**Micro steering servo for 1:18 radio-controlled trucks**

**Who and why**
- We supply steering parts to several makers of ready-to-run trucks. They reopen our price every year.
- They need a three-wire position servo with its own controller, which plugs straight into the receiver.
- Volume: 200,000 a year. Cost aim: €2.60, packed.

**Fit**
- The truck clamps the body in a pocket 28.0 × 13.6 mm. There is nothing to screw it to.
- The steering arm's underside passes 30 mm above the pocket's floor.
- The output axis stands upright at mid-width, 7.35 mm from one end wall. The lead leaves through that wall, by an opening 7 mm wide and 10 mm high from the floor.
- The arm fits a 6 mm, 46-tooth spline and is held by a central 2 mm self-tapping screw.
- Each brand adds its own 6 × 10 mm label.
- Mass: 17 g at most, with lead.

**Performance at 6 V**
- Stall torque 0.23 N m; working torque 0.08 N m.
- Working load 0.5 kg on a 15 mm arm, 32 mm above the floor.
- 60° in 0.10 s without load.
- 180° of travel for pulses of 0.5 to 2.5 ms at 50 Hz.
- At most 2° of free play at the unpowered output.

**Abuse**
- A thumb presses the arm on with 50 N.
- A wheel can jam and hold the servo stalled for several seconds.
- The truck's arm has a spring-loaded saver for knocks.
- Dust, damp and splashes reach the servo; IPX4 is wanted.

**Electrical**
- 4.8 to 6 V from the receiver, at most 1.0 A when stalled.
- JR plug: three ways at 2.54 mm for 0.64 mm square pins. It must reach 120 mm from the body.

The designer's answer:

**What the pocket and the arm ask**

With 0.1 mm of play all round, the body can be 27.8 × 13.4 mm. Walls of 1 mm leave 25.8 × 11.4 mm inside. Heights below are from the base.

At stall the steering link pulls with 0.23 / 0.015 = 15 N, 32 mm up. The working load needs 4.9 N × 15 mm = 0.074 N m. A small brushed motor, 12 mm across and 15 long, gives 2 mN m at stall and 20,500 rpm at 6 V. A speed of 60° in 0.10 s is 100 rpm, so the reduction must be about 205:1.

**Fitting 206:1 into an 11 mm wide room**

| Choice | Option | Result |
|---|---|---|
| Motor | Laid lengthwise | Its shaft lies square to the output's, so the train needs a crown gear, whose mesh must be set along the shaft. Rejected |
| | Upright beside the potentiometer | 12 + 9.5 = 21.5 mm. Chosen |
| Gear axes | One per gear, in a row | 26.35 mm from motor to output, about 38 mm with the end parts. Rejected |
| | Two axes shared by four gears | 12.85 mm from motor to output, about 24.3 in all. Chosen |
| Stages | Three of 5.9:1 | A 53-tooth output wheel of the same diameter needs module 0.185. Tooth stress rises by 0.35 / 0.185, from about 52 to 98 MPa, or to 74 with the saved stage's 1.4 mm added to the face; acetal yields at 65. Rejected |
| | Four | Module 0.35 at the output. Chosen |
| Output bearing | Ball bearing | One more bought part. Rejected on price |
| | Hole in the cover | Chosen |

The first and third gears turn on a fixed 1.2 mm pin. The second turns on the potentiometer's 1.6 mm shaft, which also steadies the output's lower end. One bought shaft thus does three jobs.

**Torque down the train**

The teeth are 9:51, 10:35, 9:30 and 9:28, which multiply to 205.7:1. I assume 0.62 of the torque gets through with a PTFE grease.

| Axis | Needed for 0.23 N m | What carries it |
|---|---|---|
| Output | 230 mN m | 4.3 mm face, module 0.35 |
| Third gear | 83 mN m | 1.45 mm wheel face, module 0.35 |
| Second gear | 28 mN m | 1.0 mm wheel face, module 0.3 |
| First gear | 9 mN m | 0.8 mm wheel face, module 0.2 |
| Motor | 1.8 mN m | motor gives 2.0 |

The last mesh carries 0.23 N m / 4.6 mm of base radius = 50 N. On the third gear's nine teeth that is an estimated 131 MPa, twice what acetal bears. This gear is therefore steel, and the price aim keeps it the only steel gear. Its teeth are thin, 0.54 mm on the reference circle against 0.755 on the acetal output wheel, because the plastic needs the thickness more.

Unlike materials meet in every mesh: brass, nylon, acetal, steel, acetal.

**Holding the shafts in plastic**

The pin is pressed 1.15 mm into the deck, and its tip sits 1.8 mm deep in the cover. The tip takes about 50 × 6.8 / 10 = 34 N, under 20 MPa on the plastic. A 0.5 mm boss on the cover closes the socket, which would otherwise break through.

The output's 6.0 mm journal runs in a 6.12 mm hole. A raised ring lengthens that bearing from 1.0 to 1.25 mm.

A 50 N push on the spline goes through the second gear to a pad on the deck. The output can sink 0.1 mm before it bears there. The potentiometer's shaft floats 0.15 mm, so its wiper is spared.

**Knowing and limiting the angle**

The potentiometer's shaft has flats 1.2 mm apart, pressed into a 1.15 mm socket, so the feedback has no play against the output. Two crush ribs hold its terminal block for the same reason. Its track covers 220°. A lug on the output meets stops in the cover at 95° each way, 5° past the controlled travel.

**Pieces and how they are made**

At 200,000 a year, moulds pay for every case part and gear but the motor pinion.

| Piece | Material | Process and what it asks |
|---|---|---|
| Middle case, gear cover, bottom cover | PBT-GF30 | Injection moulding; 0.5° of draft from the seams, walls about 1 mm |
| First gear | PA6 | Injection moulding; three gates sunk 0.3 mm under the wheel |
| Second gear, output gear | Acetal | Injection moulding; sunk gates |
| Third gear | 42CrMo4 | Metal injection moulding; bore reamed |
| Motor pinion | Brass C360 | Drawn pinion wire, drilled, reamed and parted |
| Control board | FR4 | Two copper layers |

PBT takes up little water, so damp hardly moves the gear centres. Nylon swells, so the first gear is sized as conditioned.

Bought parts are the motor, potentiometer, ground pin, four 1.4 × 22 screws, plug housing, contacts, wire, sealant, grease and the board's components.

**A case in three layers**

Seams at 6.0 and 18.7 mm open the case above and below the gear deck. Four screws pass through the lower two layers and reach 4.2 mm into the gear cover. Their 0.8 mm heads lie in 0.9 mm notches, so the base sits flat in the pocket.

The case is 29 mm high over the output and 25.9 over the motor, where the gears end lower. A recess of 6.9 × 11.2 mm on the low deck takes the label.

**Board and lead**

The board lies under the potentiometer, whose legs are soldered into it. Four ledges and four posts hold it. Two wires run to the motor. The three 1.1 mm cores leave at the lower seam through a 0.85 mm slot, which pinches the insulation and relieves the solder joints. Silicone closes the slot.

The controller is to ease off after 3 s against a jam.

**Assembly and service**

1. Press the pin into the middle case. Press the pinion on the motor; it passes the motor's hole in the deck.
2. Fit motor and potentiometer from below.
3. Grease and stack the first, second and third gears.
4. Press the output gear on the flats, with an anvil behind the potentiometer's shaft. The board would block that anvil, so it comes later.
5. Fit the gear cover, solder in the board with its wires, close the bottom cover and drive the screws.
6. Seal the exit and latch the contacts into the plug.

Four screws open the case, but the soldered board and the sealant make this a unit to replace whole.

**Check against the brief**

| Target | Verdict |
|---|---|
| 200,000 a year | Not shown: the processes suit it, but mould cavities, cycle times and assembly time are still to be worked out |
| €2.60 | Not costed; served by one steel gear, plain bearings and the shared shaft. Parts, assembly and packing must be costed before release |
| Pocket 28.0 × 13.6 mm | Met: 27.8 × 13.4 at the widest |
| Under the arm, 30 mm | Met: 29.5 over the pin's boss |
| Axis, lead exit, spline, screw | Met: axis 7.35 mm from the pocket's wall; sealant 5.2 mm wide, up to 7.3 mm high; 46 teeth on 6 mm; 1.6 mm pilot for the 2 mm screw |
| Label, 6 × 10 mm | Met: the recess is 6.9 × 11.2 mm |
| 17 g | About 16 g estimated; to be weighed |
| Stall torque 0.23 N m | To be tested with the new winding and the output's seal; now 2 × 206 × 0.62 = 0.255 N m, if friction is as assumed |
| Working torque 0.08 N m, 0.5 kg | A third of stall; heating to be tested |
| 60° in 0.10 s | Missed: 20,500 / 205.7 = 99.7 rpm, even before friction and run-up. Before release the motor needs a faster winding that keeps to 1.0 A and 0.23 N m at stall, chosen once the output seal's drag is known, and then timed |
| 180° travel | Met mechanically, 190° between stops; pulse response to be tested |
| Free play 2° | About 1.8° estimated; to be tested |
| 50 N push | To be tested |
| Several seconds of stall | Not yet safe: a fresh unit's stall can overload the plastic teeth, as the weak spots below show. To be tested with the firmware once that is mended |
| Dust, damp, IPX4 | Missed: no gasket or shaft seal, so dust and damp get in too; only the lead's exit is closed. Before release both seams, the screw heads and the output must be sealed too, within the room under the arm, and the servo tested to IPX4 and in dust |
| 4.8 to 6 V, 1.0 A | To be measured with the faster motor; the present one takes about 0.9 A at stall |
| JR plug, 120 mm reach | Met: three ways at 2.54 mm, about 140 mm to the plug's tip |

The model doesn't have these changes yet: it still has the present motor, and lacks seals at both seams, the screw heads and the output.

Weak spots that stay open:
- There is no clutch. A hard blow can strip teeth if the truck's saver does not give. We must ask the truck makers at what torque it does; their answer isn't in yet.
- A fresh, well-greased unit may reach 0.29 N m, which takes the worst acetal teeth to 53 × 0.29 / 0.23 = 67 MPa, past their yield of 65, and damp nylon to 49, past its 48. Those gears need wider faces, or the new motor a lower stall torque that still gives 0.23 N m at the output.
- The potentiometer's shaft bends with up to about 400 MPa at stall, so it must be hardened and without a step.
- The gear fits need finely tuned moulds, with bore bands of about 0.07 mm.

design.py (build123d, millimetres) builds the pieces and their assembly, and ends with product, the parts list, where each made piece names the folder of its shop programs. Its other words: bodies: what moves as one, the first standing still; joins: how the copies of a body hold; joints: a tree, each at 0 in the pose drawn; couples: gears, screws, belts and cables; cables: drawn only; order: each copy with the way it comes from, and how far; show: about six seconds of the product at work; part_of: the larger machine; in_place: wound, tied or threaded where it sits; yearly: how many are made in a year; spec: the ratings, loads, sizes and flows of such a product; drives: what moves each axis; tools: tool points with their payload; tolerances: datums, sizes and fits that matter, by piece. Part 1 of 2:

FILE: design.py
"""Earless 17 g steering servo for a 1:18 truck: brushed motor, four spur stages, potentiometer and control board."""

from collections import namedtuple
from math import acos, cos, degrees, hypot, pi, radians, sin, tan

from build123d import *


# Case coordinates: X along the case toward the lead, Y across it, Z along the output shaft from the bottom face.
CASE_L, CASE_T, CORNER_R = 27.8, 13.4, 0.7  # at the lower seam, where the case is widest
DRAFT = 0.5
WALL = 1.0
LOWER_SEAM, UPPER_SEAM, LOW_DECK, HIGH_DECK = 6.0, 18.7, 25.9, 29.0
EDGE_R, BLEND_R, SEAM_BREAK = 0.3, 0.15, 0.12
INSIDE_R = 0.25

# Fits of the gear train. Its core pins and cavities are ground and tuned on first shots, as for any fine-pitch gear:
# bores and seats hold the bands below, centres and the gears' heights 0.02, the chamber's depth 0.03. Nylon is sized as conditioned.
BORE_BAND, SEAT_BAND, JOURNAL_BAND = [-0.03, 0.04], [-0.02, 0.05], [-0.04, 0.04]
SOCKET_BAND = [-0.05, 0.035]  # the output's socket, also across its flats
BORE_PLAY, STEEL_PLAY, OUTPUT_PLAY = 0.04, 0.03, 0.12  # on the diameter: plastic gears, the steel gear, the output's journal
END_PLAY = 0.05  # at each thrust face, so 0.15 in a stack of gears
PRESS, PINION_PRESS = 0.01, 0.015  # plain seats of the pin and the potentiometer, and the brass pinion on the motor
KEY_PRESS = 0.05  # across the flats that turn the potentiometer
LIP_PLAY = 0.02  # on each side of the lips that locate the gear cover

# Other fits, with room for the 0.1 that an ordinary moulding strays
PLAY = 0.12  # on a diameter or width
SEAM_PLAY, SEAT_PLAY = 0.08, 0.1  # on each side of the tongues, and of motor and potentiometer
CRUSH, CRUSH_R = 0.1, 0.2  # the motor and the potentiometer's terminal block sit this tight on narrow ribs

# Axes
OUTPUT_X = 6.65
GEAR_CENTRES = 6.75
MOTOR_CENTRES = 6.1
PIN_X = OUTPUT_X - GEAR_CENTRES
MOTOR_X = PIN_X - MOTOR_CENTRES
TRAVEL = 90  # each way from centre, for pulses of 0.5 to 2.5 ms
OVERTRAVEL = 5  # on to the lug's stops
ARM_R, ARM_Z, STALL_TORQUE = 15, 32, 0.23  # where the truck's steering arm carries the load, and N m at 6 V

# Gear cover
STEP_X, CROWN_CHAMFER = -0.5, 0.8
LOBE_D = 8.3
BOSS_D, BOSS_H = 2.5, 0.5
RING_D, RING_H = 8.6, 0.25
SHOULDER_STEP = 0.1  # the shoulders lie this far under the pad
SLOPE_X, SLOPE_DROP = -4.7, 1.9  # and fall from here to the motor end
PAD_W, PAD_END_X, PAD_LEAN = 12.1, -11.9, 30  # the level pad between the shoulders
LABEL_X, LABEL_L, LABEL_W, LABEL_DEPTH = -8.0, 6.9, 11.2, 0.12
DIMPLE_D, DIMPLE_DEPTH, PIP_D = 2.4, 0.25, 0.7
LOW_CEILING, HIGH_CEILING = LOW_DECK - 1.2, HIGH_DECK - WALL
WHEEL_ROOM_R = 5.6  # the side walls are scalloped to this round the output's axis
SOCKET_BOSS_D, SOCKET_BOSS_Z, SOCKET_END = 2.8, 27.1, 29.0  # takes the pin's tip size for size: 17 MPa at stall
STOP_INNER_R, STOP_OUTER_R, STOP_ANGLE, STOP_H = 3.55, 6.5, 20, 0.85  # 52 N at stall on 1.3 mm2 of the lug

# Middle case
DECK_UNDER, DECK_T, DECK_RIBS = 17.0, 1.0, 6  # the ribs grip the motor's nose
DECK_TOP = DECK_UNDER + DECK_T
LIP_W, LIP_H, LIP_GAP = 0.7, 0.5, 6.4  # the gap clears the first wheel
PIN_BOSS_D, PIN_BOSS_TOP = 2.5, 18.55
THRUST_R, THRUST_ARC = 2.4, 240  # horseshoe that backs the potentiometer's bush and carries the second gear
RIB_W = 0.9
MOTOR_RIB_PITCH, MOTOR_SEAT_H, MOTOR_RIB_H = 4.4, 3.0, 7.0
PARTITION_ANGLE, PARTITION_H = 47, 5.3  # curved wall between motor and potentiometer
POT_SEAT_H, POT_SEAT_ARC, POT_POST_ARC = 2.8, 22, 14
POT_RIB_X, POT_RIB_H = 11.7, 5.0
LEDGE_XS, LEDGE_Y, LEDGE_W = (2.6, 7.8), 4.75, 1.0  # the board lies between these and the bottom cover's posts

# Bottom cover
NOTCH_W, NOTCH_DEPTH = 3.4, 0.9
TONGUE_L, TONGUE_T, TONGUE_H = 1.2, 0.7, 0.8
BOARD_PLAY = 0.05  # over the posts
BACKSTOP_PITCH, BACKSTOP_L, BACKSTOP_GAP = 7.6, 3.0, 0.1  # ribs behind the motor's end cap
EXIT_W, EXIT_H = 4.4, 0.85  # the lead's slot, half in each part: it pinches the insulation by 23%

# Case screws
SCREW_X, SCREW_Y = 12.1, 4.95
SCREW_D, SCREW_L, SCREW_PITCH, SCREW_THREAD_L = 1.4, 22, 0.45, 6  # 4.2 of it grips the gear cover
HEAD_D, HEAD_H = 2.5, 0.8  # JCIS No. 0 pan head, type 3
SCREW_HOLE_D, PILOT_D, PILOT_DEPTH, POST_R = 1.6, 1.2, 4.8, 1.5
SCREWS = [(i * SCREW_X, j * SCREW_Y) for i in (-1, 1) for j in (-1, 1)]

# Gear train, 206:1. Unlike materials meet in every mesh: brass, nylon, acetal, sintered steel, acetal.
# Teeth and bores take a synthetic grease with PTFE, for a friction of 0.15 at most. It is not drawn
# Contact ratios are 1.30, 1.25, 1.24 and 1.21, and over 1.1 with the gears pushed apart through their play.
# At stall, one tooth loaded at its tip has 53 MPa in acetal (yield 65), 39 in nylon (48, damp) and 200 in steel (400).
# There is no clutch: the truck's servo saver takes the knocks. Teeth and bearings leave the output 1.8 degrees of play.
# Pressure angle; tooth thickness on the reference circle; radius that blends the root into the flanks
Gear = namedtuple("Gear", "module teeth pressure thickness tip_r root_r blend", defaults=[0])
MOTOR_PINION, FIRST_WHEEL = Gear(0.2, 9, 20, 0.36, 1.17, 0.73), Gear(0.2, 51, 20, 0.3, 5.31, 4.88, 0.07)
FIRST_PINION, SECOND_WHEEL = Gear(0.3, 10, 25, 0.58, 1.9, 1.27, 0.1), Gear(0.3, 35, 25, 0.31, 5.42, 4.79, 0.11)
SECOND_PINION, THIRD_WHEEL = Gear(0.35, 9, 25, 0.8, 2.08, 1.34), Gear(0.35, 30, 25, 0.19, 5.34, 4.6, 0.13)
THIRD_PINION, OUTPUT_WHEEL = Gear(0.35, 9, 20, 0.54, 1.98, 1.26, 0.11), Gear(0.35, 28, 20, 0.755, 5.42, 4.7)
FIRST_FACE, SECOND_FACE, THIRD_FACE, OUTPUT_FACE = 0.8, 1.0, 1.45, 4.3
WHEEL_GAP, OUTPUT_GAP = 0.4, 0.3  # 0.1 of each is left with all float and tilt taken up
BOSS_RECESS_D, BOSS_RECESS_DEPTH = 2.8, 0.3  # the pin's boss reaches into the first wheel
FIRST_Z = PIN_BOSS_TOP + END_PLAY - BOSS_RECESS_DEPTH  # underside of each wheel
SECOND_Z = FIRST_Z + FIRST_FACE + WHEEL_GAP
THIRD_Z = SECOND_Z + SECOND_FACE + WHEEL_GAP
OUTPUT_Z = THIRD_Z + THIRD_FACE + OUTPUT_GAP
GATES, GATE_R, GATE_WELL_D, GATE_SINK = 3, 3.4, 1.5, 0.3  # each gate's stub stays in a well under the wheel
BORE_LEAD = 0.15
PINION_Z, PINION_FACE, PINION_LEAD = 17.95, 1.6, 0.08
PIN_D, PIN_L, PIN_Z = 1.2, 11.5, 17.4  # pressed to the floor of its seat in the deck

# Output gear: the 6 mm, 46-tooth servo spline, with a pilot for a 2 mm self-tapping arm screw
SPLINE_D, SPLINE_TOP, SPLINE_L, SPLINE_TIP_R = 6.0, 33.2, 3.85, 0.6
SPLINE_TEETH, SPLINE_DEPTH = 46, 0.15
RECESS_D, RECESS_DEPTH = 2.5, 0.6
ARM_PILOT_D, ARM_PILOT_DEPTH = 1.6, 5.5
SHOULDER_D = 6.8  # bears under the cover
LUG_R, LUG_ANGLE = 5.3, 38  # stands on teeth that never mesh
HUB_D, RIM_D, CORING_DEPTH, SPOKE_W = 4.0, 7.0, 3.0, 1.2  # a sunk spoke under each gate
SOCKET_L, SOCKET_RELIEF = 4.2, 0.4  # the potentiometer's shaft stops short at its tip and shoulder

# N20 motor
MOTOR_D, MOTOR_FLATS, MOTOR_L = 12, 10, 15
MOTOR_NOSE_D, MOTOR_NOSE_H, MOTOR_SHAFT_D, MOTOR_SHAFT_L, ROTOR_FLOAT = 4.0, 0.7, 1.0, 2.7, 0.1
TAG_Y, TAG_W, TAG_T, TAG_H = 3.6, 1.2, 0.2, 0.85
MOTOR_REAR = DECK_UNDER - MOTOR_L
PINION_BORE = MOTOR_SHAFT_D - PINION_PRESS

# Potentiometer. Its shaft is the second gear's axle and the output's lower bearing: hardened steel without a step, up to 400 MPa at stall.
# It floats further than the output can, so a push on the spline goes through the second gear into the deck.
POT_D, POT_H, POT_BUSH_D, POT_BUSH_H = 9.5, 4.2, 2.4, 2.3
POT_SHAFT_D, POT_FLATS, POT_KEY_L, POT_PLAY, POT_FLOAT = 1.6, 1.2, 2.2, 0.02, 0.15
WIPER_D, WIPER_H, WIPER_Z = 5.4, 1.3, -3.25
CLIP_Y, CLIP_W, CLIP_T, CLIP_FREE, CLIP_BARB, CLIP_SLOT = 3.6, 2.0, 0.5, 3.4, 0.35, 1.05  # two clips latch over the deck
CLIP_GRIP = DECK_T + 0.05
POT_LEG_X, POT_LEG_PITCH, POT_LEG_D, POT_LEG_HOLE = 11.3, 1.8, 0.5, 0.7
POT_BLOCK_W = 3 * POT_LEG_PITCH  # the terminal block

# Control board, in case coordinates
BOARD_Z, BOARD_T = 9.8, 0.8
BOARD_X0, BOARD_X1, BOARD_W, BOARD_R = 0.0, 12.6, 10.9, 0.6
BOARD_NECK_X, BOARD_NECK_W = 10.3, 6.3  # narrows between the screw posts
LEAD_PAD_X, LEAD_PAD_PITCH, LEAD_HOLE = 9.2, 1.6, 0.7
MOTOR_PADS, MOTOR_PAD_HOLE = [(1.1, 0), (7.35, 0)], 0.6
LEAD_PADS = [(LEAD_PAD_X, k * LEAD_PAD_PITCH) for k in (-1, 0, 1)]
POT_PADS = [(POT_LEG_X, k * POT_LEG_PITCH) for k in (-1, 0, 1)]

# Lead, and the JR plug: three ways at 2.54 for 0.64 square pins
CORE_D = 1.1
MOTOR_WIRE_D = 0.7
SEAL_L, SEAL_TIP = 1.9, (3.6, 1.35)
SEAL_FOOT, SEAL_WAIST, SEAL_BEAD = (5.2, 2.6), (4.3, 2.0), 0.4
PLUG_PITCH, PLUG_W, PLUG_H, PLUG_L, PLUG_KEY = 2.54, 7.7, 2.6, 13.8, 0.35  # two chamfered edges key it
WINDOW_FROM, WINDOW_TO, LATCH_END, LATCH_W, WAY_W, PIN_ENTRY = 5.3, 10.3, 8.1, 1.3, 1.84, 1.0
WAY_H, PLUG_NOSE, BARB_H, CONTACT_FLOAT = 1.8, 0.9, 0.45, 0.1
CONTACT_W, CONTACT_T, PIN_GRIP = 1.66, 0.2, 0.5
PLUG_AT, PLUG_TURN = (30.9, -28.15, 0), -32.5

SLOPE = tan(radians(DRAFT))
CENTRED_UP = (Align.CENTER, Align.CENTER, Align.MIN)


def level(z):
    return Plane.XY.offset(z)


def case_size(z, inset=0.0):
    """Length and thickness of the drafted case at height z."""
    less = 2 * (abs(z - LOWER_SEAM) * SLOPE + inset)
    return CASE_L - less, CASE_T - less


def case_plan(z, inset=0.0, start=None, end=None, radius=None):
    """The case's outline at height z; start and end cut it short along X."""
    length, width = case_size(z, inset)
    x0, x1 = -length / 2 if start is None else start, length / 2 if end is None else end
    with BuildSketch(level(z)) as plan:
        with Locations(((x0 + x1) / 2, 0)):
            RectangleRounded(x1 - x0, width, radius or CORNER_R - (CASE_T - width) / 2)
    return plan.sketch


def corner_blocks(z, reach, radius):
    """A block in each corner that reaches so far past the screw, toward the middle."""
    size = 6
    with BuildSketch(level(z)) as blocks:
        with GridLocations(2 * (SCREW_X - reach) + size, 2 * (SCREW_Y - reach) + size, 2, 2):
            RectangleRounded(size, size, radius)
    return blocks.sketch


def room_plan(z):
    """The room inside the walls at height z, less the four screw posts."""
    post = POST_R + (CASE_T - case_size(z)[1]) / 2 - (UPPER_SEAM - LOWER_SEAM) * SLOPE * (z >= UPPER_SEAM)
    with BuildSketch(level(z)) as plan:
        Rectangle(*case_size(z, WALL))
        add(corner_blocks(0, post, post), mode=Mode.SUBTRACT)
    return plan.sketch


def polar(radius, angle):
    return radius * cos(radians(angle)), radius * sin(radians(angle))


def sector(z, inner, outer, start, end, x=0.0):
    with BuildSketch(level(z)) as shape:
        with BuildLine():
            CenterArc((x, 0), inner, start, end - start)
            CenterArc((x, 0), outer, start, end - start)
            for angle in (start, end):
                Line(*(Vector(x, 0) + polar(radius, angle) for radius in (inner, outer)))
        make_face()
    return shape.sketch


def gear_outline(gear, z, tooth_at=None, gap_at=None):
    """Involute teeth with rounded roots; a tooth or a gap points along the angle given."""
    pressure, half_pitch = radians(gear.pressure), 180 / gear.teeth
    base = gear.module * gear.teeth / 2 * cos(pressure)
    root, tip = gear.root_r, gear.tip_r
    foot = root + 0.25 * gear.module

    def half_tooth(radius):
        roll = acos(min(1, base / radius))
        return degrees(gear.thickness / (gear.module * gear.teeth) + tan(pressure) - pressure - tan(roll) + roll)

    radii = [foot + (tip - foot) * k / 4 for k in range(5)]
    first = gap_at + half_pitch if tooth_at is None else tooth_at
    with BuildSketch(level(z)) as outline:
        with BuildLine():
            for middle in (first + 2 * half_pitch * k for k in range(gear.teeth)):
                rising, falling = ([polar(r, middle + side * half_tooth(r)) for r in radii] for side in (-1, 1))
                Spline(rising)
                Line(rising[-1], falling[-1])
                Spline(falling)
                ThreePointArc(falling[0], polar(root, middle + half_pitch), polar(foot, middle + 2 * half_pitch - half_tooth(foot)))
        make_face()
        if gear.blend:
            fillet(vertices().filter_by(lambda v: abs(hypot(v.X, v.Y) - foot) < 0.001), gear.blend)
    return outline.sketch


def serration(z, diameter, teeth, depth):
    """The section of a spline: round crests and round grooves."""
    quarter, crest = 90 / teeth, diameter / 2
    with BuildSketch(level(z)) as section:
        with BuildLine():
            for k in range(2 * teeth):
                flanks = [polar(crest - depth / 2, (2 * k + side) * quarter) for side in (-1, 1)]
                ThreePointArc(flanks[0], polar(crest - depth * (k % 2), 2 * k * quarter), flanks[1])
        make_face()
    return section.sketch


def flatted(z, diameter, flats):
    """A circle with two flats that face along Y."""
    with BuildSketch(level(z)) as shape:
        Circle(diameter / 2)
        Rectangle(2 * diameter, flats, mode=Mode.INTERSECT)
    return shape.sketch


def ribbed_seat(x, z, diameter, ribs):
    """A hole with play, whose narrow ribs centre the shaft and crush where they are too tight."""
    with BuildSketch(level(z)) as seat:
        with Locations((x, 0)):
            Circle((diameter + PLAY) / 2)
            with PolarLocations((diameter - CRUSH) / 2 + CRUSH_R, ribs, start_angle=180 / ribs):
                Circle(CRUSH_R, mode=Mode.SUBTRACT)
    return seat.sketch


def lead_in(x, y, z, diameter, size, way):
    """The cone that chamfers a hole's mouth at height z; way is +1 if the mouth looks up."""
    mouth = Plane((x, y, z - way * size), z_dir=(0, 0, way))
    return Solid.make_cone(diameter / 2, diameter / 2 + size, size, mouth)


def exit_plan(x, width=EXIT_W, height=EXIT_H):
    """The lead's slot in the end wall, or a section of the sealant round it."""
    with BuildSketch(Plane.YZ.offset(x)) as slot:
        with Locations((0, LOWER_SEAM)):
            SlotOverall(width, height)
    return slot.sketch


def make_gear_cover():
    half_l = case_size(LOW_DECK)[0] / 2
    crown, shoulder = HIGH_DECK - CROWN_CHAMFER, LOW_DECK - SHOULDER_STEP
    with BuildPart() as cover:
        # Low end, with its sloping shoulders
        loft([case_plan(z, end=OUTPUT_X) for z in (UPPER_SEAM, shoulder)], ruled=True)
        with BuildSketch(Plane.XZ):
            fall = SLOPE_DROP / (half_l + SLOPE_X)
            Polygon((SLOPE_X, shoulder), (-CASE_L, shoulder), (-CASE_L, shoulder - fall * (CASE_L + SLOPE_X)), align=None)
        extrude(amount=CASE_T, both=True, mode=Mode.SUBTRACT)
        top_edges = cover.edges().filter_by(lambda e: e.bounding_box().min.Z > shoulder - 2 * SLOPE_DROP)
        fillet(top_edges.filter_by(lambda e: abs(e.center().X - SLOPE_X) > 0.01), EDGE_R)

        # Level pad, which runs on to the step
        with BuildPart(mode=Mode.PRIVATE) as pad:
            foot, heel = shoulder - SLOPE_DROP - 0.2, STEP_X + WALL
            toe = PAD_END_X - (LOW_DECK - foot) * tan(radians(PAD_LEAN))
            with BuildSketch(Plane.XZ):
                Polygon((toe, foot), (heel, foot), (heel, LOW_DECK), (PAD_END_X, LOW_DECK), align=None)
            extrude(amount=PAD_W / 2, both=True)
            fillet(pad.edges().filter_by(lambda e: e.center().Z > foot + 0.1 and e.center().X < heel - 0.1), 0.2)
        add(pad.part)

        # High deck and lobe, both with a chamfered crown
        loft([case_plan(z, start=STEP_X + (z - LOW_DECK) * SLOPE) for z in (UPPER_SEAM, crown)]
             + [case_plan(HIGH_DECK, CROWN_CHAMFER, start=STEP_X + CROWN_CHAMFER, radius=0.45)], ruled=True)
        with BuildSketch(Plane.XZ.shift_origin((PIN_X, 0, 0))):
            upper = LOBE_D / 2 - (crown - LOW_CEILING) * SLOPE
            Polygon((0, LOW_CEILING), (LOBE_D / 2, LOW_CEILING), (upper, crown), (upper - CROWN_CHAMFER, HIGH_DECK), (0, HIGH_DECK), align=None)
            fillet(vertices().sort_by_distance((upper, crown))[0], 2 * EDGE_R)
        revolve(axis=Axis((PIN_X, 0, 0), (0, 0, 1)))
        creases = cover.edges().filter_by(lambda e: e.center().Z > LOW_DECK + 0.1 and e.bounding_box().size.Z > 0.05
                                          and STEP_X - 0.1 < e.center().X < STEP_X + CROWN_CHAMFER and 3 < abs(e.center().Y) < LOBE_D / 2)
        fillet(creases, EDGE_R)
        lobe_foot = cover.edges().filter_by_position(Axis.Z, LOW_DECK - 0.01, LOW_DECK + 0.01).filter_by(GeomType.CIRCLE)
        fillet(lobe_foot.filter_by(lambda e: e.radius > LOBE_D / 3), BLEND_R)

        # Boss over the pin, ring round the output
        for x, diameter, height, radius in ((PIN_X, BOSS_D, BOSS_H, 0.35), (OUTPUT_X, RING_D, RING_H, 0.2)):
            with Locations((x, 0, HIGH_DECK)):
                Cylinder(diameter / 2, height, align=CENTRED_UP)
            fillet(cover.edges(Select.LAST).filter_by(GeomType.CIRCLE).sort_by(Axis.Z)[-1], radius)

        # Label recess, with its dimple
        with BuildSketch(level(LOW_DECK)):
            with Locations((LABEL_X, 0)):
                RectangleRounded(LABEL_L, LABEL_W, 0.25)
        extrude(amount=-LABEL_DEPTH, mode=Mode.SUBTRACT)
        with BuildSketch(Plane.XZ.shift_origin((LABEL_X, 0, LOW_DECK - LABEL_DEPTH))):
            with BuildLine():
                dish = TangentArc((PIP_D / 2, -DIMPLE_DEPTH), (DIMPLE_D / 2, 0), tangent=(1, 0))
                Polyline(dish @ 1, (PIP_D / 2, 0), dish @ 0)
            make_face()
        revolve(axis=Axis((LABEL_X, 0, 0), (0, 0, 1)), mode=Mode.SUBTRACT)

        # Gear chamber: its ceiling follows the outside
        with BuildPart(mode=Mode.PRIVATE) as chamber:
            loft([room_plan(z) for z in (UPPER_SEAM, HIGH_CEILING)], ruled=True)
            with BuildSketch(Plane.XZ):
                Polygon((-CASE_L / 2, LOW_CEILING - 3.2), (PAD_END_X + 0.7, LOW_CEILING), (STEP_X + WALL, LOW_CEILING),
                        (STEP_X + WALL + 0.1, HIGH_DECK), (-CASE_L / 2, HIGH_DECK), align=None)
            extrude(amount=CASE_T, both=True, mode=Mode.SUBTRACT)
            with Locations((PIN_X, 0, LOW_CEILING)):
                Cone(LOBE_D / 2 - WALL, LOBE_D / 2 - WALL - 0.3, HIGH_CEILING - LOW_CEILING, align=CENTRED_UP)
            fillet(chamber.edges().group_by(Axis.Z)[-1], INSIDE_R)
        add(chamber.part, mode=Mode.SUBTRACT)
        with Locations((OUTPUT_X, 0, UPPER_SEAM)):
            depth = HIGH_CEILING - STOP_H - UPPER_SEAM
            Cone(WHEEL_ROOM_R + depth * SLOPE, WHEEL_ROOM_R, depth, align=CENTRED_UP, mode=Mode.SUBTRACT)

        # Stops for the output's lug
        stop_at = TRAVEL + OVERTRAVEL + LUG_ANGLE / 2
        for start in (stop_at, -stop_at - STOP_ANGLE):
            extrude(sector(HIGH_CEILING - STOP_H, STOP_INNER_R, STOP_OUTER_R, start, start + STOP_ANGLE, OUTPUT_X), STOP_H + 0.1, dir=(0, 0, 1))

        # Socket for the pin's tip, and the output's bearing
        with Locations((PIN_X, 0, SOCKET_BOSS_Z)):
            Cylinder(SOCKET_BOSS_D / 2, HIGH_CEILING - SOCKET_BOSS_Z, align=CENTRED_UP)
            Cylinder(PIN_D / 2, SOCKET_END - SOCKET_BOSS_Z, align=CENTRED_UP, mode=Mode.SUBTRACT)
        add(lead_in(PIN_X, 0, SOCKET_BOSS_Z, PIN_D, BORE_LEAD, -1), mode=Mode.SUBTRACT)
        with Locations((OUTPUT_X, 0, HIGH_CEILING)):
            Cylinder((SPLINE_D + OUTPUT_PLAY) / 2, 2 * WALL, align=CENTRED_UP, mode=Mode.SUBTRACT)
        add(lead_in(OUTPUT_X, 0, HIGH_CEILING, SPLINE_D + OUTPUT_PLAY, 0.1, -1), mode=Mode.SUBTRACT)

        # Pilots for the case screws, which core the tall posts out
        for x, y in SCREWS:
            with Locations((x, y, UPPER_SEAM)):
                Cylinder(PILOT_D / 2, PILOT_DEPTH + (HIGH_DECK - LOW_DECK) * (x > STEP_X), align=CENTRED_UP, mode=Mode.SUBTRACT)
            add(lead_in(x, y, UPPER_SEAM, PILOT_D, 0.2, -1), mode=Mode.SUBTRACT)
    return cover.part


def make_middle_case():
    room_l, room_t = case_size(UPPER_SEAM, WALL + LIP_PLAY)
    in_wall, in_post = CASE_T / 2 - WALL * 0.7, SCREW_Y - POST_R / 2
    pin_seat, bush_seat = PIN_D - PRESS, POT_BUSH_D - PRESS
    with BuildPart() as case:
        loft([case_plan(z) for z in (LOWER_SEAM, UPPER_SEAM)], ruled=True)
        chamfer(case.faces().filter_by(Plane.XY).edges(), SEAM_BREAK)
        loft([room_plan(z) for z in (LOWER_SEAM, DECK_UNDER)], ruled=True, mode=Mode.SUBTRACT)
        fillet(case.edges().filter_by_position(Axis.Z, DECK_UNDER - 0.01, DECK_UNDER + 0.01), INSIDE_R)

        # The deck is sunk under the seam, inside a rim that bears the lips
        with BuildSketch(level(UPPER_SEAM)):
            Rectangle(room_l - 2 * LIP_W, room_t - 2 * LIP_W)
            with Locations((PIN_X, 0)):
                Rectangle(LIP_GAP, case_size(UPPER_SEAM, WALL)[1])
            add(corner_blocks(0, POST_R, POST_R), mode=Mode.SUBTRACT)
        extrude(amount=DECK_TOP - UPPER_SEAM, mode=Mode.SUBTRACT)

        # Lips that locate the gear cover, the boss of the gear pin, and the thrust pad
        with BuildSketch(level(UPPER_SEAM)):
            with GridLocations(0, room_t - LIP_W, 1, 2):
                Rectangle(2 * (SCREW_X - POST_R - 0.2), LIP_W)
            with GridLocations(room_l - LIP_W, 0, 2, 1):
                Rectangle(LIP_W, 2 * (SCREW_Y - POST_R - 0.2))
            with Locations((PIN_X, 0)):
                Rectangle(LIP_GAP, CASE_T, mode=Mode.SUBTRACT)
        extrude(amount=LIP_H)
        chamfer(case.edges().group_by(Axis.Z)[-1], 0.15)
        with Locations((PIN_X, 0, DECK_TOP)):
            Cylinder(PIN_BOSS_D / 2, PIN_BOSS_TOP - DECK_TOP, align=CENTRED_UP)
        extrude(sector(DECK_TOP, POT_SHAFT_D / 2, THRUST_R, -THRUST_ARC / 2, THRUST_ARC / 2, OUTPUT_X), SECOND_Z - END_PLAY - DECK_TOP, dir=(0, 0, 1))

        # Motor pocket: four ribs that lead the flats onto a straight seat, each with a narrow crest to crush, and a partition
        for side in (-1, 1):
            for x in (MOTOR_X - MOTOR_RIB_PITCH / 2, MOTOR_X + MOTOR_RIB_PITCH / 2):
                for width, between in ((RIB_W, MOTOR_FLATS + PLAY), (1.5 * CRUSH_R, MOTOR_FLATS - CRUSH)):
                    with BuildSketch(Plane.YZ.offset(x)):
                        rib = [(between / 2, 0), (between / 2, MOTOR_SEAT_H), (in_wall, MOTOR_RIB_H), (in_wall, 0)]
                        Polygon([(side * y, DECK_UNDER - depth) for y, depth in rib], align=None)
                    extrude(amount=width / 2, both=True)
        can_r = MOTOR_D / 2 + SEAT_PLAY
        loft([sector(DECK_UNDER - depth, can_r + depth * 2 * SLOPE, can_r + WALL - depth * 2 * SLOPE, -PARTITION_ANGLE + depth / 4, PARTITION_ANGLE - depth / 4, MOTOR_X)
              for depth in (0, PARTITION_H)], ruled=True)

        # Potentiometer seat: four arcs of a collar, two of which run into the screw posts
        seat_r = POT_D / 2 + SEAT_PLAY
        for middles, arc, thickness in (((135, 225), POT_SEAT_ARC, RIB_W), ((46, 314), POT_POST_ARC, 2 * RIB_W)):
            for middle in middles:
                extrude(sector(DECK_UNDER, seat_r, seat_r + thickness, middle - arc / 2, middle + arc / 2, OUTPUT_X), POT_SEAT_H, dir=(0, 0, -1))

        # A rib on each screw post grips the potentiometer's terminal block, so that its track cannot rock
        for side in (-1, 1):
            for width, between in ((RIB_W, POT_BLOCK_W + PLAY), (1.5 * CRUSH_R, POT_BLOCK_W - CRUSH)):
                with BuildSketch(Plane.YZ.offset(POT_RIB_X)):
                    rib = [(between / 2, 0), (between / 2, POT_SEAT_H), (in_post, POT_RIB_H), (in_post, 0)]
                    Polygon([(side * y, DECK_UNDER - depth) for y, depth in rib], align=None)
                extrude(amount=width / 2, both=True)

        # Ledges for the board
        with BuildSketch(level(DECK_UNDER)):
            with Locations([(x, side * (LEDGE_Y + in_wall) / 2) for x in LEDGE_XS for side in (-1, 1)]):
                Rectangle(LEDGE_W, in_wall - LEDGE_Y)
        extrude(amount=BOARD_Z + BOARD_T - DECK_UNDER, taper=DRAFT)

        # Seats in the deck
        extrude(ribbed_seat(MOTOR_X, DECK_UNDER, MOTOR_NOSE_D, DECK_RIBS), DECK_T, mode=Mode.SUBTRACT)
        add(lead_in(MOTOR_X, 0, DECK_UNDER, MOTOR_NOSE_D - PLAY, 0.25, -1), mode=Mode.SUBTRACT)
        with Locations((OUTPUT_X, 0, DECK_UNDER)):
            Cylinder(bush_seat / 2, SECOND_Z - DECK_UNDER, align=CENTRED_UP, mode=Mode.SUBTRACT)
        chamfer(case.edges(Select.LAST).filter_by(GeomType.CIRCLE).sort_by(Axis.Z)[0], BORE_LEAD)
        with BuildSketch(level(DECK_UNDER)):
            with Locations((OUTPUT_X, 0)), GridLocations(0, 2 * CLIP_Y + CLIP_SLOT - PLAY, 1, 2):
                Rectangle(CLIP_W + PLAY, CLIP_SLOT)
        extrude(amount=DECK_T, mode=Mode.SUBTRACT)
        with Locations((PIN_X, 0, PIN_Z)):
            Cylinder(pin_seat / 2, PIN_BOSS_TOP - PIN_Z, align=CENTRED_UP, mode=Mode.SUBTRACT)
        add(lead_in(PIN_X, 0, PIN_BOSS_TOP, pin_seat, 0.1, 1), mode=Mode.SUBTRACT)

        # Screw holes and the lead's slot
        with BuildSketch(level(LOWER_SEAM)):
            with Locations(SCREWS):
                Circle(SCREW_HOLE_D / 2)
        extrude(amount=UPPER_SEAM - LOWER_SEAM, mode=Mode.SUBTRACT)
        add([lead_in(x, y, LOWER_SEAM, SCREW_HOLE_D, 0.15, -1) for x, y in SCREWS], mode=Mode.SUBTRACT)
        extrude(exit_plan(CASE_L / 2), -1.5 * WALL, mode=Mode.SUBTRACT)
    return case.part


def wall_rib(plane, side, wall_at, thickness, top):
    """The section of a rib on the bottom cover's wall, which rises past the seam inside the middle case."""
    outer = wall_at - SEAM_PLAY
    inner, tip, in_wall = outer - thickness, outer - (top - LOWER_SEAM) * 1.2 * SLOPE, outer + WALL / 2
    corners = [(inner - (top - WALL) * 1.2 * SLOPE, WALL), (inner, top), (tip - 0.2, top), (tip, top - 0.3), (outer, LOWER_SEAM), (in_wall, LOWER_SEAM), (in_wall, WALL)]
    with BuildSketch(plane) as rib:
        Polygon([(side * across, z) for across, z in corners][::side], align=None)
    return rib.sketch


def make_bottom_cover():
    notch_reach = NOTCH_W - (CASE_L / 2 - SCREW_X)
    end_wall, side_wall = CASE_L / 2 - WALL, CASE_T / 2 - WALL
    off_screw, tongue_top = POST_R + SEAM_PLAY + TONGUE_L / 2, LOWER_SEAM + TONGUE_H
    with BuildPart() as cover:
        loft([case_plan(z) for z in (0, LOWER_SEAM)], ruled=True)

        # Corner notches for the screw heads
        extrude(corner_blocks(0, notch_reach, notch_reach), NOTCH_DEPTH, mode=Mode.SUBTRACT)
        fillet(cover.edges().group_by(Axis.Z)[0], EDGE_R)

        # Room, with a pad behind each notch
        with BuildPart(mode=Mode.PRIVATE) as room:
            loft([room_plan(z) for z in (WALL, LOWER_SEAM)], ruled=True)
            extrude(corner_blocks(WALL, notch_reach + 0.9, notch_reach + 0.9), NOTCH_DEPTH, mode=Mode.SUBTRACT)
            fillet(room.edges().group_by(Axis.Z)[0], INSIDE_R)
        add(room.part, mode=Mode.SUBTRACT)

        # Tongues that locate it between the middle case's screw posts; those at the motor's end stand on the end wall, clear of the can
        for side in (-1, 1):
            extrude(wall_rib(Plane.YZ.offset(SCREW_X - off_screw), side, side_wall, TONGUE_T, tongue_top), TONGUE_L / 2, both=True)
            extrude(wall_rib(Plane.XZ.offset(side * (SCREW_Y - off_screw)), -1, end_wall, TONGUE_T, tongue_top), TONGUE_L / 2, both=True)

        # Under the seam a web joins each tongue to its screw post
        web_l, web_w = 2 * (SEAM_PLAY + TONGUE_T), 4 * SEAM_PLAY
        with BuildSketch(level(WALL)):
            with Locations((SCREW_X - POST_R, 0)), GridLocations(0, 2 * side_wall, 1, 2):
                Rectangle(web_w, web_l)
            with Locations((-end_wall, 0)), GridLocations(0, 2 * (SCREW_Y - POST_R), 1, 2):
                Rectangle(web_l, web_w)
        extrude(amount=LOWER_SEAM - WALL)

        # Posts that hold the board against its ledges
        for side in (-1, 1):
            for x in LEDGE_XS:
                extrude(wall_rib(Plane.YZ.offset(x), side, side_wall, side_wall - SEAM_PLAY - LEDGE_Y, BOARD_Z - BOARD_PLAY), LEDGE_W / 2, both=True)

        # Backstops for the motor
        with Locations((MOTOR_X, 0, WALL)):
            with GridLocations(BACKSTOP_PITCH, 0, 2, 1):
                Box(RIB_W, BACKSTOP_L, MOTOR_REAR - BACKSTOP_GAP - WALL, align=CENTRED_UP)

        # Screw holes and the lead's slot
        with BuildSketch(level(NOTCH_DEPTH)):
            with Locations(SCREWS):
                Circle(SCREW_HOLE_D / 2)
        extrude(amount=LOWER_SEAM - NOTCH_DEPTH, mode=Mode.SUBTRACT)
        add([lead_in(x, y, NOTCH_DEPTH, SCREW_HOLE_D, 0.1, -1) for x, y in SCREWS], mode=Mode.SUBTRACT)
        extrude(exit_plan(CASE_L / 2), -1.5 * WALL, mode=Mode.SUBTRACT)
    return cover.part


def compound_gear(wheel, face, wheel_gap_at, pinion, height, pinion_tooth_at, bore, recess=0.0):
    """A wheel with its pinion on top, to run on a shaft."""
    with BuildPart() as gear:
        extrude(gear_outline(wheel, 0, gap_at=wheel_gap_at), face, dir=(0, 0, 1))
        extrude(gear_outline(pinion, face, tooth_at=pinion_tooth_at), height - face, dir=(0, 0, 1))
        Cylinder(bore / 2, height, align=CENTRED_UP, mode=Mode.SUBTRACT)
        if recess:
            Cylinder(BOSS_RECESS_D / 2, recess, align=CENTRED_UP, mode=Mode.SUBTRACT)
        add(lead_in(0, 0, recess, bore, BORE_LEAD, -1), mode=Mode.SUBTRACT)
        with PolarLocations(GATE_R, GATES):
            Cone(GATE_WELL_D / 2, GATE_WELL_D / 2 - GATE_SINK / 2, GATE_SINK, align=CENTRED_UP, mode=Mode.SUBTRACT)
    return gear.part


def make_first_gear():
    return compound_gear(FIRST_WHEEL, FIRST_FACE, 180, FIRST_PINION, THIRD_Z - END_PLAY - FIRST_Z, 0, PIN_D + BORE_PLAY, BOSS_RECESS_DEPTH)


def make_second_gear():
    return compound_gear(SECOND_WHEEL, SECOND_FACE, 180, SECOND_PINION, OUTPUT_Z - END_PLAY - SECOND_Z, 180, POT_SHAFT_D + BORE_PLAY)


def make_third_gear(bore=PIN_D + STEEL_PLAY):
    return compound_gear(THIRD_WHEEL, THIRD_FACE, 0, THIRD_PINION, SOCKET_BOSS_Z - END_PLAY - THIRD_Z, 0, bore)


def make_output_gear():
    top, shoulder = SPLINE_TOP - OUTPUT_Z, HIGH_CEILING - END_PLAY - OUTPUT_Z
    socket = POT_SHAFT_D - PRESS
    with BuildPart() as gear:
        # Journal and spline
        Cylinder(SPLINE_D / 2, top, align=CENTRED_UP)
        fillet(gear.edges().sort_by(Axis.Z)[-1], SPLINE_TIP_R)
        with BuildSketch(level(top - SPLINE_L)):
            Circle(SPLINE_D)
            add(serration(0, SPLINE_D - 0.02, SPLINE_TEETH, SPLINE_DEPTH), mode=Mode.SUBTRACT)
        extrude(amount=SPLINE_L, mode=Mode.SUBTRACT)

        # Wheel, thrust shoulder and stop lug
        extrude(gear_outline(OUTPUT_WHEEL, 0, gap_at=180), OUTPUT_FACE, dir=(0, 0, 1))
        Cylinder(SHOULDER_D / 2, shoulder, align=CENTRED_UP)
        extrude(sector(0, SPLINE_D / 2, LUG_R, -LUG_ANGLE / 2, LUG_ANGLE / 2), shoulder - END_PLAY, dir=(0, 0, 1))

        # Coring between hub and rim
        with BuildSketch():
            Circle(RIM_D / 2)
            Circle(HUB_D / 2, mode=Mode.SUBTRACT)
        extrude(amount=CORING_DEPTH, mode=Mode.SUBTRACT)
        fillet(gear.edges(Select.LAST).filter_by(GeomType.CIRCLE).group_by(Axis.Z)[-1], 2 * INSIDE_R)

        # Spokes, which carry the gates below the wheel's face
        with BuildSketch(level(GATE_SINK)):
            with PolarLocations((HUB_D + RIM_D) / 4, GATES):
                Rectangle((RIM_D - HUB_D) / 2 + SPOKE_W / 2, SPOKE_W)
        extrude(amount=CORING_DEPTH - GATE_SINK)

        # Socket for the potentiometer: a round mouth, then two flats
        Cylinder(socket / 2, SOCKET_L - POT_KEY_L, align=CENTRED_UP, mode=Mode.SUBTRACT)
        extrude(flatted(0, socket, POT_FLATS - KEY_PRESS), SOCKET_L, mode=Mode.SUBTRACT)
        add(lead_in(0, 0, 0, socket, BORE_LEAD, -1), mode=Mode.SUBTRACT)

        # Hole for the arm screw
        with Locations((0, 0, top)):
            CounterBoreHole(ARM_PILOT_D / 2, RECESS_D / 2, RECESS_DEPTH, ARM_PILOT_DEPTH)
    return gear.part


def make_motor_pinion():
    with BuildPart() as pinion:
        extrude(gear_outline(MOTOR_PINION, 0, tooth_at=0), PINION_FACE, dir=(0, 0, 1))
        Cylinder(PINION_BORE / 2, PINION_FACE, align=CENTRED_UP, mode=Mode.SUBTRACT)
        add(lead_in(0, 0, 0, PINION_BORE, PINION_LEAD, -1), mode=Mode.SUBTRACT)
    return pinion.part


def board_plan():
    with BuildSketch() as plan:
        Polygon([(x, side * width / 2) for side, corners in ((-1, 1), (1, -1))
                 for x, width in [(BOARD_X0, BOARD_W), (BOARD_NECK_X, BOARD_W), (BOARD_NECK_X, BOARD_NECK_W), (BOARD_X1, BOARD_NECK_W)][::corners]], align=None)
        fillet(vertices(), BOARD_R)
    return plan.sketch


def make_control_board():
    with BuildPart() as board:
        extrude(board_plan(), BOARD_T)
        with BuildSketch():
            for pads, hole in ((POT_PADS, POT_LEG_HOLE), (LEAD_PADS, LEAD_HOLE), (MOTOR_PADS, MOTOR_PAD_HOLE)):
                with Locations(pads):
                    Circle(hole / 2)
        extrude(amount=BOARD_T, mode=Mode.SUBTRACT)
    return board.part


def make_motor_can():
    """The front face lies on z = 0."""
    with BuildPart() as can:
        extrude(flatted(0, MOTOR_D, MOTOR_FLATS), -MOTOR_L)
        fillet(can.edges().group_by(Axis.Z)[-1], 0.4)
        with Locations((0, 0, -MOTOR_L - MOTOR_NOSE_H)):
            Cylinder(MOTOR_NOSE_D / 2, MOTOR_L + 2 * MOTOR_NOSE_H, align=CENTRED_UP)
        with Locations((0, 0, -MOTOR_L - TAG_H)), GridLocations(0, 2 * TAG_Y, 1, 2):
            Box(TAG_W, TAG_T, TAG_H, align=CENTRED_UP)
        with Locations((0, 0, -MOTOR_L)):
            Cylinder((MOTOR_SHAFT_D + 0.02) / 2, MOTOR_L + MOTOR_NOSE_H, align=CENTRED_UP, mode=Mode.SUBTRACT)
        with Locations((0, 0, -MOTOR_L + 3)):
            Cylinder(3.5, MOTOR_L - 4.5, align=CENTRED_UP, mode=Mode.SUBTRACT)  # bore of the magnets
    return can.part


def make_motor_rotor():
    with BuildPart() as rotor:
        with Locations((0, 0, -MOTOR_L + ROTOR_FLOAT)):
            Cylinder(MOTOR_SHAFT_D / 2, MOTOR_L - ROTOR_FLOAT + MOTOR_SHAFT_L, align=CENTRED_UP)
        chamfer(rotor.edges().group_by(Axis.Z)[-1], 0.1)
        with Locations((0, 0, -MOTOR_L + 3.1)):
            Cylinder(3.3, MOTOR_L - 4.7, align=CENTRED_UP)  # armature
    return rotor.part


def make_potentiometer_body():
    """The face that bears under the deck lies on z = 0."""
    leg_x, leg_end = POT_LEG_X - OUTPUT_X, BOARD_Z - 0.8 - DECK_UNDER
    with BuildPart() as body:
        with BuildSketch():
            Circle(POT_D / 2)
            Rectangle(leg_x + 0.8, POT_BLOCK_W, align=(Align.MIN, Align.CENTER))
        extrude(amount=-POT_H)
        Cylinder(POT_BUSH_D / 2, POT_BUSH_H, align=CENTRED_UP)
        chamfer(body.edges().group_by(Axis.Z)[-1], 0.15)

        # Clips, standing free in a notch on each side
        with Locations((0, 0, -CLIP_FREE)), GridLocations(0, 2 * CLIP_Y + 1.4, 1, 2):
            Box(CLIP_W + 0.8, 2, CLIP_FREE, align=CENTRED_UP, mode=Mode.SUBTRACT)
        for side in (-1, 1):
            with BuildSketch(Plane.YZ):
                hook = [(0, -CLIP_FREE), (0, CLIP_GRIP), (-CLIP_BARB - PLAY / 2, CLIP_GRIP), (0.1, CLIP_GRIP + 0.8), (CLIP_T, CLIP_GRIP + 0.8), (CLIP_T, -CLIP_FREE)]
                Polygon([(side * (CLIP_Y + y), z) for y, z in hook], align=None)
            extrude(amount=CLIP_W / 2, both=True)

        # Legs, and the bore of the shaft
        with Locations((leg_x, 0, leg_end)), GridLocations(0, POT_LEG_PITCH, 1, 3):
            Cylinder(POT_LEG_D / 2, -POT_H - leg_end, align=CENTRED_UP)
        with Locations((0, 0, -POT_H)):
            Cylinder((POT_SHAFT_D + POT_PLAY) / 2, POT_H + POT_BUSH_H, align=CENTRED_UP, mode=Mode.SUBTRACT)
        with Locations((0, 0, WIPER_Z - POT_FLOAT)):
            Cylinder(WIPER_D / 2 + 0.2, WIPER_H + 2 * POT_FLOAT, align=CENTRED_UP, mode=Mode.SUBTRACT)  # room of the wiper
    return body.part


def make_potentiometer_shaft():
    key = OUTPUT_Z + SOCKET_L - SOCKET_RELIEF - POT_KEY_L - DECK_UNDER
    with BuildPart() as shaft:
        with Locations((0, 0, -POT_H)):
            Cylinder(POT_SHAFT_D / 2, POT_H + key, align=CENTRED_UP)
        with Locations((0, 0, WIPER_Z)):
            Cylinder(WIPER_D / 2, WIPER_H, align=CENTRED_UP)  # wiper carrier
        extrude(flatted(key, POT_SHAFT_D, POT_FLATS), POT_KEY_L)
        chamfer(shaft.edges().group_by(Axis.Z)[-1], 0.15)
    return shaft.part


def make_gear_pin():
    with BuildPart() as pin:
        Cylinder(PIN_D / 2, PIN_L, align=CENTRED_UP)
        chamfer(pin.edges().filter_by(GeomType.CIRCLE), 0.1)
    return pin.part


def make_case_screw():
    with BuildPart() as screw:
        with BuildSketch(Plane.XZ):
            Polygon((0, -SCREW_L), (0.3, -SCREW_L), (SCREW_D / 2, 0.7 - SCREW_L), (SCREW_D / 2, 0), (HEAD_D / 2, 0), (HEAD_D / 2, HEAD_H), (0, HEAD_H), align=None)
            fillet(vertices().sort_by_distance((HEAD_D / 2, HEAD_H))[0], 0.3)
        revolve(axis=Axis.Z)
        with BuildSketch(level(HEAD_H)):
            Rectangle(1.4, 0.35)
            Rectangle(0.35, 1.4)
        extrude(amount=-0.55, mode=Mode.SUBTRACT)  # cross recess
    return screw.part


def make_lead_seal():
    wall = CASE_L / 2
    with BuildPart() as seal:
        extrude(exit_plan(wall), -WALL - SEAL_BEAD)
        loft([exit_plan(wall, *SEAL_FOOT), exit_plan(wall + SEAL_L * 0.6, *SEAL_WAIST), exit_plan(wall + SEAL_L, *SEAL_TIP)])
        extrude(exit_plan(wall - WALL - 0.02, *SEAL_FOOT), -SEAL_BEAD)  # swells behind the wall
        with BuildSketch(Plane.XZ.shift_origin((wall, 0, LOWER_SEAM))):
            Polygon((-SEAM_BREAK, 0), (SEAM_BREAK, 0), (0, SEAM_BREAK), align=None)
        extrude(amount=SEAL_FOOT[0] / 2 - 0.1, both=True)  # runs into the seam
        with BuildSketch(Plane.YZ.offset(wall + SEAL_L)):
            with Locations((0, LOWER_SEAM)), GridLocations(CORE_D, 0, 3, 1):
                Circle(CORE_D / 2 + 0.01)
        extrude(amount=-2 * (WALL + SEAL_L), mode=Mode.SUBTRACT)
    return seal.part


def make_plug_housing():
    """The wires enter at y = 0, and the receiver's pins at y = -PLUG_L."""
    skin = (PLUG_H - WAY_H) / 2
    ways = [(k * PLUG_PITCH, PLUG_H / 2) for k in (-1, 0, 1)]
    with BuildPart() as housing:
        with BuildSketch(Plane.XZ) as section:
            Rectangle(PLUG_W, PLUG_H, align=(Align.CENTER, Align.MIN))
            chamfer(section.vertices().group_by(Axis.Y)[-1], PLUG_KEY)
        extrude(amount=PLUG_L)
        fillet(housing.edges().group_by(Axis.Y)[0], 0.3)
        with BuildSketch(Plane.XZ):
            with Locations(ways):
                Rectangle(WAY_W, WAY_H)
        extrude(amount=PLUG_L - PLUG_NOSE, mode=Mode.SUBTRACT)

        # Funnels for the pins
        with BuildSketch(Plane.XZ.offset(PLUG_L)):
            with Locations(ways):
                Rectangle(PIN_ENTRY, PIN_ENTRY)
        extrude(amount=-PLUG_NOSE, mode=Mode.SUBTRACT)
        with BuildSketch(Plane.XZ.offset(PLUG_L)):
            with Locations(ways):
                Rectangle(PIN_ENTRY + 0.5, PIN_ENTRY + 0.5)
        extrude(amount=-0.4, taper=35, mode=Mode.SUBTRACT)

        # Windows, with a latch standing free in each
        with BuildSketch(level(PLUG_H)):
            with Locations((0, -WINDOW_FROM)):
                Rectangle(2 * PLUG_PITCH + WAY_W, 0.4, align=(Align.CENTER, Align.MAX))
                with GridLocations(PLUG_PITCH, 0, 3, 1):
                    Rectangle(WAY_W, WINDOW_TO - WINDOW_FROM, align=(Align.CENTER, Align.MAX))
        extrude(amount=-2 * skin, mode=Mode.SUBTRACT)
        for x, _ in ways:
            with BuildSketch(Plane.YZ.offset(x)):
                under = PLUG_H - skin
                Polygon((-WINDOW_FROM, PLUG_H), (-LATCH_END, PLUG_H), (-LATCH_END, under - BARB_H), (-LATCH_END + 1.2, under), (-WINDOW_FROM, under), align=None)
            extrude(amount=LATCH_W / 2, both=True)
    return housing.part

def make_plug_contact():
    """Lies along -y, about the axis of its way."""
    nose, inside = PLUG_L - PLUG_NOSE - CONTACT_FLOAT, CONTACT_W - 2 * CONTACT_T
    with BuildPart() as contact:
        # Box for the pin: a bridge that the latch catches, then open, then closed
        with BuildSketch(Plane.XZ.offset(LATCH_END + 0.1)):
            RectangleRounded(CONTACT_W, CONTACT_W, 0.35)
            RectangleRounded(inside, inside, 0.15, mode=Mode.SUBTRACT)
        extrude(amount=nose - LATCH_END - 0.1)
        with Locations((0, -WINDOW_TO + 0.4, 0)):
            Box(2 * CONTACT_W, 1.2, CONTACT_W, align=CENTRED_UP, mode=Mode.SUBTRACT)

        # Two leaves that grip the pin
        with BuildSketch(Plane.XY):
            for side in (-1, 1):
                Polygon([(side * x, -y) for x, y in ((inside / 2, nose), (PIN_GRIP / 2, nose - 1.2), (inside / 2, nose - 2.0))][::side], align=None)
        extrude(amount=0.4, both=True)

        # Spine, with the crimps on the insulation and the strands
        with Locations((0, -1.2, -CONTACT_W / 2)):
            Box(0.9, LATCH_END - 0.9, CONTACT_T, align=(Align.CENTER, Align.MAX, Align.MIN))
        with BuildSketch(Plane.XZ.offset(1.2)):
            Circle(CONTACT_W / 2 - 0.02)
            Circle(CORE_D / 2 + 0.01, mode=Mode.SUBTRACT)
        extrude(amount=1.4)
        with BuildSketch(Plane.XZ.offset(3.4)):
            with Locations((0, -0.3)):
                RectangleRounded(1.3, 1.0, 0.4)
        extrude(amount=2.0)
    return contact.part


LYING = Location((0, 0, CASE_T / 2), (90, 0, 0))
PLUG = Location(PLUG_AT, (0, 0, PLUG_TURN))
UP = [0, -1, 0]  # the case's Z


def seated(x, z, y=0.0):
    return LYING * Location((x, y, z))


def spot(x, z, y=0.0):
    return [round(v, 3) for v in seated(x, z, y).position]


COIL = [(19.2, -5.6, 6.1), (23.0, -4.6, 4.4), (26.6, -5.3, 2.6), (29.1, -8.1, 1.8), (30.3, -11.9, 1.8), (29.7, -16.6, 2.0),
        (26.6, -19.8, 2.4), (22.7, -20.0, 2.8), (19.9, -17.5, 3.4), (19.5, -13.7, 4.2), (21.3, -10.6, 5.1), (24.6, -8.9, 5.8),
        (28.1, -9.3, 5.9), (30.9, -12.1, 5.3), (31.8, -16.6, 4.1), (30.3, -21.2, 3.2), (26.8, -23.8, 2.8), (22.8, -23.8, 2.8),
        (19.4, -21.4, 3.2), (17.5, -16.9, 4.0), (18.2, -12.1, 5.0), (21.5, -7.9, 5.8), (25.4, -6.4, 6.1), (29.3, -6.8, 5.9),
        (32.4, -9.3, 5.2), (33.9, -13.2, 4.0)]
COIL_LEAN = Vector(-0.1, -0.3, 1).normalized()  # from the brown core to the orange one
TWIST = [((34.0, -17.6, 2.8), (0.45, 0, 1.0)), ((32.8, -22.6, 1.8), (1.0, -0.3, 0.5))]  # middle core, and the step to its neighbour


def lead_core(side):
    """From the board to the plug; side is -1 for brown, 0 for red and 1 for orange."""
    y = side * CORE_D
    inside = [(spot(LEAD_PAD_X, BOARD_Z, side * LEAD_PAD_PITCH), (0, 1, 0)),
              (spot(LEAD_PAD_X + BOARD_Z - LOWER_SEAM, LOWER_SEAM, y), (1, 0, 0)),
              (spot(CASE_L / 2 + SEAL_L, LOWER_SEAM, y), (1, 0, 0))]
    into_plug = Vector(0, -1, 0).rotate(Axis.Z, PLUG_TURN)
    ends = [(PLUG * Location((side * PLUG_PITCH, -depth, PLUG_H / 2))).position for depth in (0, 3.4)]
    way = [Vector(inside[-1][0]), *(Vector(p) + COIL_LEAN * y for p in COIL), *(Vector(p) + Vector(step) * side for p, step in TWIST), ends[0]]
    free = [(b, ((b - a).normalized() + (c - b).normalized()).normalized()) for a, b, c in zip(way, way[1:], way[2:])]
    return [["case", [round(v, 2) for v in p], [round(v, 3) for v in d]] for p, d in inside + free + [(end, into_plug) for end in ends]]


def motor_wire(side, pad):
    """From a tag of the motor, along the floor and up to its hole in the board."""
    y, low, radius = side * TAG_Y, MOTOR_REAR - 0.5, 3.0
    return [["case", spot(MOTOR_X + TAG_W / 2, low, y), [1, 0, 0]], ["case", spot(pad[0] - radius, low, y), [1, 0, 0]],
            ["case", spot(pad[0], low + radius, y * 0.6), [0, -0.8, -side * 0.6]], ["case", spot(pad[0], BOARD_Z, pad[1]), UP]]


if __name__ == "__main__":
    screw, contact = make_case_screw(), make_plug_contact()
    assembly = Compound(children=[
        LYING * make_middle_case(),  # Middle case-1
        LYING * make_gear_cover(),  # Gear cover-1
        LYING * make_bottom_cover(),  # Bottom cover-1
        *[seated(x, NOTCH_DEPTH, y) * Rot(180, 0, 0) * screw for x, y in SCREWS],  # Case screw
        seated(MOTOR_X, DECK_UNDER) * make_motor_can(),  # Motor can-1
        seated(MOTOR_X, DECK_UNDER) * make_motor_rotor(),  # Motor rotor-1
        seated(MOTOR_X, PINION_Z) * make_motor_pinion(),  # Motor pinion-1
        seated(PIN_X, PIN_Z) * make_gear_pin(),  # Gear pin-1
        seated(PIN_X, FIRST_Z) * make_first_gear(),  # First gear-1
        seated(OUTPUT_X, SECOND_Z) * make_second_gear(),  # Second gear-1
        seated(PIN_X, THIRD_Z) * make_third_gear(),  # Third gear-1
        seated(OUTPUT_X, OUTPUT_Z) * make_output_gear(),  # Output gear-1
        seated(OUTPUT_X, DECK_UNDER) * make_potentiometer_body(),  # Potentiometer body-1
        seated(OUTPUT_X, DECK_UNDER) * make_potentiometer_shaft(),  # Potentiometer shaft-1
        seated(0, BOARD_Z) * make_control_board(),  # Control board-1
        LYING * make_lead_seal(),  # Lead seal-1
        PLUG * make_plug_housing(),  # Plug housing-1
        *[PLUG * Location((k * PLUG_PITCH, 0, PLUG_H / 2)) * contact for k in (-1, 0, 1)],  # Plug contact
    ])

MOTOR = "brushed DC motor N20, 6 V, 20500 rpm, 0.9 A and 2 mN m at stall, shaft 1"
POTENTIOMETER = "servo potentiometer 9.5 mm, 5k linear, 220 deg, brass bush, hardened stainless shaft 1.6 with flats"
CASE_PLASTIC = "PBT-GF30"
FROM_TOP, FROM_BOTTOM = UP, [-v for v in UP]

product = {
    "name": "Micro steering servo, 17 g, three-wire",
    "yearly": 200000,
    "part_of": "1:18 radio-controlled truck",  # which clamps the case in a pocket
    "pieces": {
        "Middle case": {"folder": "middle_case", "material": CASE_PLASTIC, "finish": "black plastic"},
        "Gear cover": {"folder": "gear_cover", "material": CASE_PLASTIC, "finish": "black plastic"},
        "Bottom cover": {"folder": "bottom_cover", "material": CASE_PLASTIC, "finish": "black plastic"},
        "Motor pinion": {"folder": "motor_pinion", "material": "brass C360", "finish": "brass"},
        "First gear": {"folder": "first_gear", "material": "PA6", "finish": "white plastic"},
        "Second gear": {"folder": "second_gear", "material": "acetal (POM)", "finish": "white plastic"},
        "Third gear": {"folder": "third_gear", "material": "alloy steel 42CrMo4", "finish": "steel"},
        "Output gear": {"folder": "output_gear", "material": "acetal (POM)", "finish": "white plastic"},
        "Control board": {"folder": "control_board", "material": "FR4", "finish": "green"},
        "Case screw": {"bought": "pan head self-tapping screw 1.4 x 22, cross recess, black zinc", "material": "steel", "finish": "blackened steel", "grams": 0.27,
                       "threads": [{"male": True, "d": SCREW_D, "pitch": -SCREW_PITCH, "from": [0, 0, SCREW_THREAD_L - SCREW_L], "to": [0, 0, -SCREW_L]}]},
        "Gear pin": {"bought": "steel shaft 1.2 x 11.5, hardened and ground", "material": "bearing steel 100Cr6", "finish": "steel", "grams": 0.1},
        "Motor can": {"bought": MOTOR, "material": "steel, nickel plated", "finish": "nickel", "grams": 3.6},
        "Motor rotor": {"bought": MOTOR, "material": "steel", "finish": "steel", "grams": 1.4},
        "Potentiometer body": {"bought": POTENTIOMETER, "material": "PBT", "finish": "green plastic", "grams": 0.7},
        "Potentiometer shaft": {"bought": POTENTIOMETER, "material": "stainless steel 420", "finish": "steel", "grams": 0.3},
        "Lead seal": {"bought": "white RTV silicone sealant", "material": "silicone", "finish": "#f2eee8 plastic", "grams": 0.03},
        "Plug housing": {"bought": "JR servo plug housing, 3 ways, 2.54 mm pitch", "material": "PA6", "finish": "black plastic", "grams": 0.2},
        "Plug contact": {"bought": "JR female crimp contact, gold plated, 3 A", "material": "phosphor bronze", "finish": "gold", "grams": 0.07},
    },
    "bodies": {
        "case": ["Middle case-1"],
        "output": ["Output gear-1", "Potentiometer shaft-1"],
        "third gear": ["Third gear-1"],
        "second gear": ["Second gear-1"],
        "first gear": ["First gear-1"],
        "rotor": ["Motor rotor-1", "Motor pinion-1"],
    },
    "joins": [
        ["Motor can-1", "Middle case-1", "press"],
        ["Potentiometer body-1", "Middle case-1", "snap"],  # its bush is also pressed into the deck
        ["Gear pin-1", "Middle case-1", "press"],
        ["Control board-1", "Potentiometer body-1", "solder"],
        ["Motor pinion-1", "Motor rotor-1", "press"],
        ["Output gear-1", "Potentiometer shaft-1", "press"],
        *[[f"Plug contact-{k}", "Plug housing-1", "snap"] for k in (1, 2, 3)],
    ],
    "joints": [
        {"name": "output", "type": "hinge", "on": "case", "moves": "output", "at": spot(OUTPUT_X, HIGH_DECK), "axis": UP, "range": [-TRAVEL, TRAVEL]},
        {"name": "third gear", "type": "hinge", "on": "case", "moves": "third gear", "at": spot(PIN_X, THIRD_Z), "axis": UP},
        {"name": "second gear", "type": "hinge", "on": "case", "moves": "second gear", "at": spot(OUTPUT_X, SECOND_Z), "axis": UP},
        {"name": "first gear", "type": "hinge", "on": "case", "moves": "first gear", "at": spot(PIN_X, FIRST_Z), "axis": UP},
        {"name": "rotor", "type": "hinge", "on": "case", "moves": "rotor", "at": spot(MOTOR_X, DECK_UNDER), "axis": UP},
    ],
    "couples": [
        {"follows": "third gear", "drive": "output", "ratio": -OUTPUT_WHEEL.teeth / THIRD_PINION.teeth, "between": ["Third gear-1", "Output gear-1"]},
        {"follows": "second gear", "drive": "third gear", "ratio": -THIRD_WHEEL.teeth / SECOND_PINION.teeth, "between": ["Second gear-1", "Third gear-1"]},
        {"follows": "first gear", "drive": "second gear", "ratio": -SECOND_WHEEL.teeth / FIRST_PINION.teeth, "between": ["First gear-1", "Second gear-1"]},
        {"follows": "rotor", "drive": "first gear", "ratio": -FIRST_WHEEL.teeth / MOTOR_PINION.teeth, "between": ["Motor pinion-1", "First gear-1"]},
    ],
    # 20500 rpm / 206 = 100 rpm at 6 V; 2 mN m x 206 x 0.62 = 0.25 N m at stall, and 0.2 at 4.8 V. The working load is a third of the stall torque.
    "drives": [{"joint": "output", "by": ["Motor can-1", "Motor rotor-1"], "rated": 0.08, "peak": STALL_TORQUE, "speed": 600, "brake": False}],
    # The load hangs on the steering arm, which belongs to the truck and is not drawn
    "tools": [{"on": "Output gear-1", "at": spot(OUTPUT_X + ARM_R, ARM_Z), "payload_kg": 0.5}],
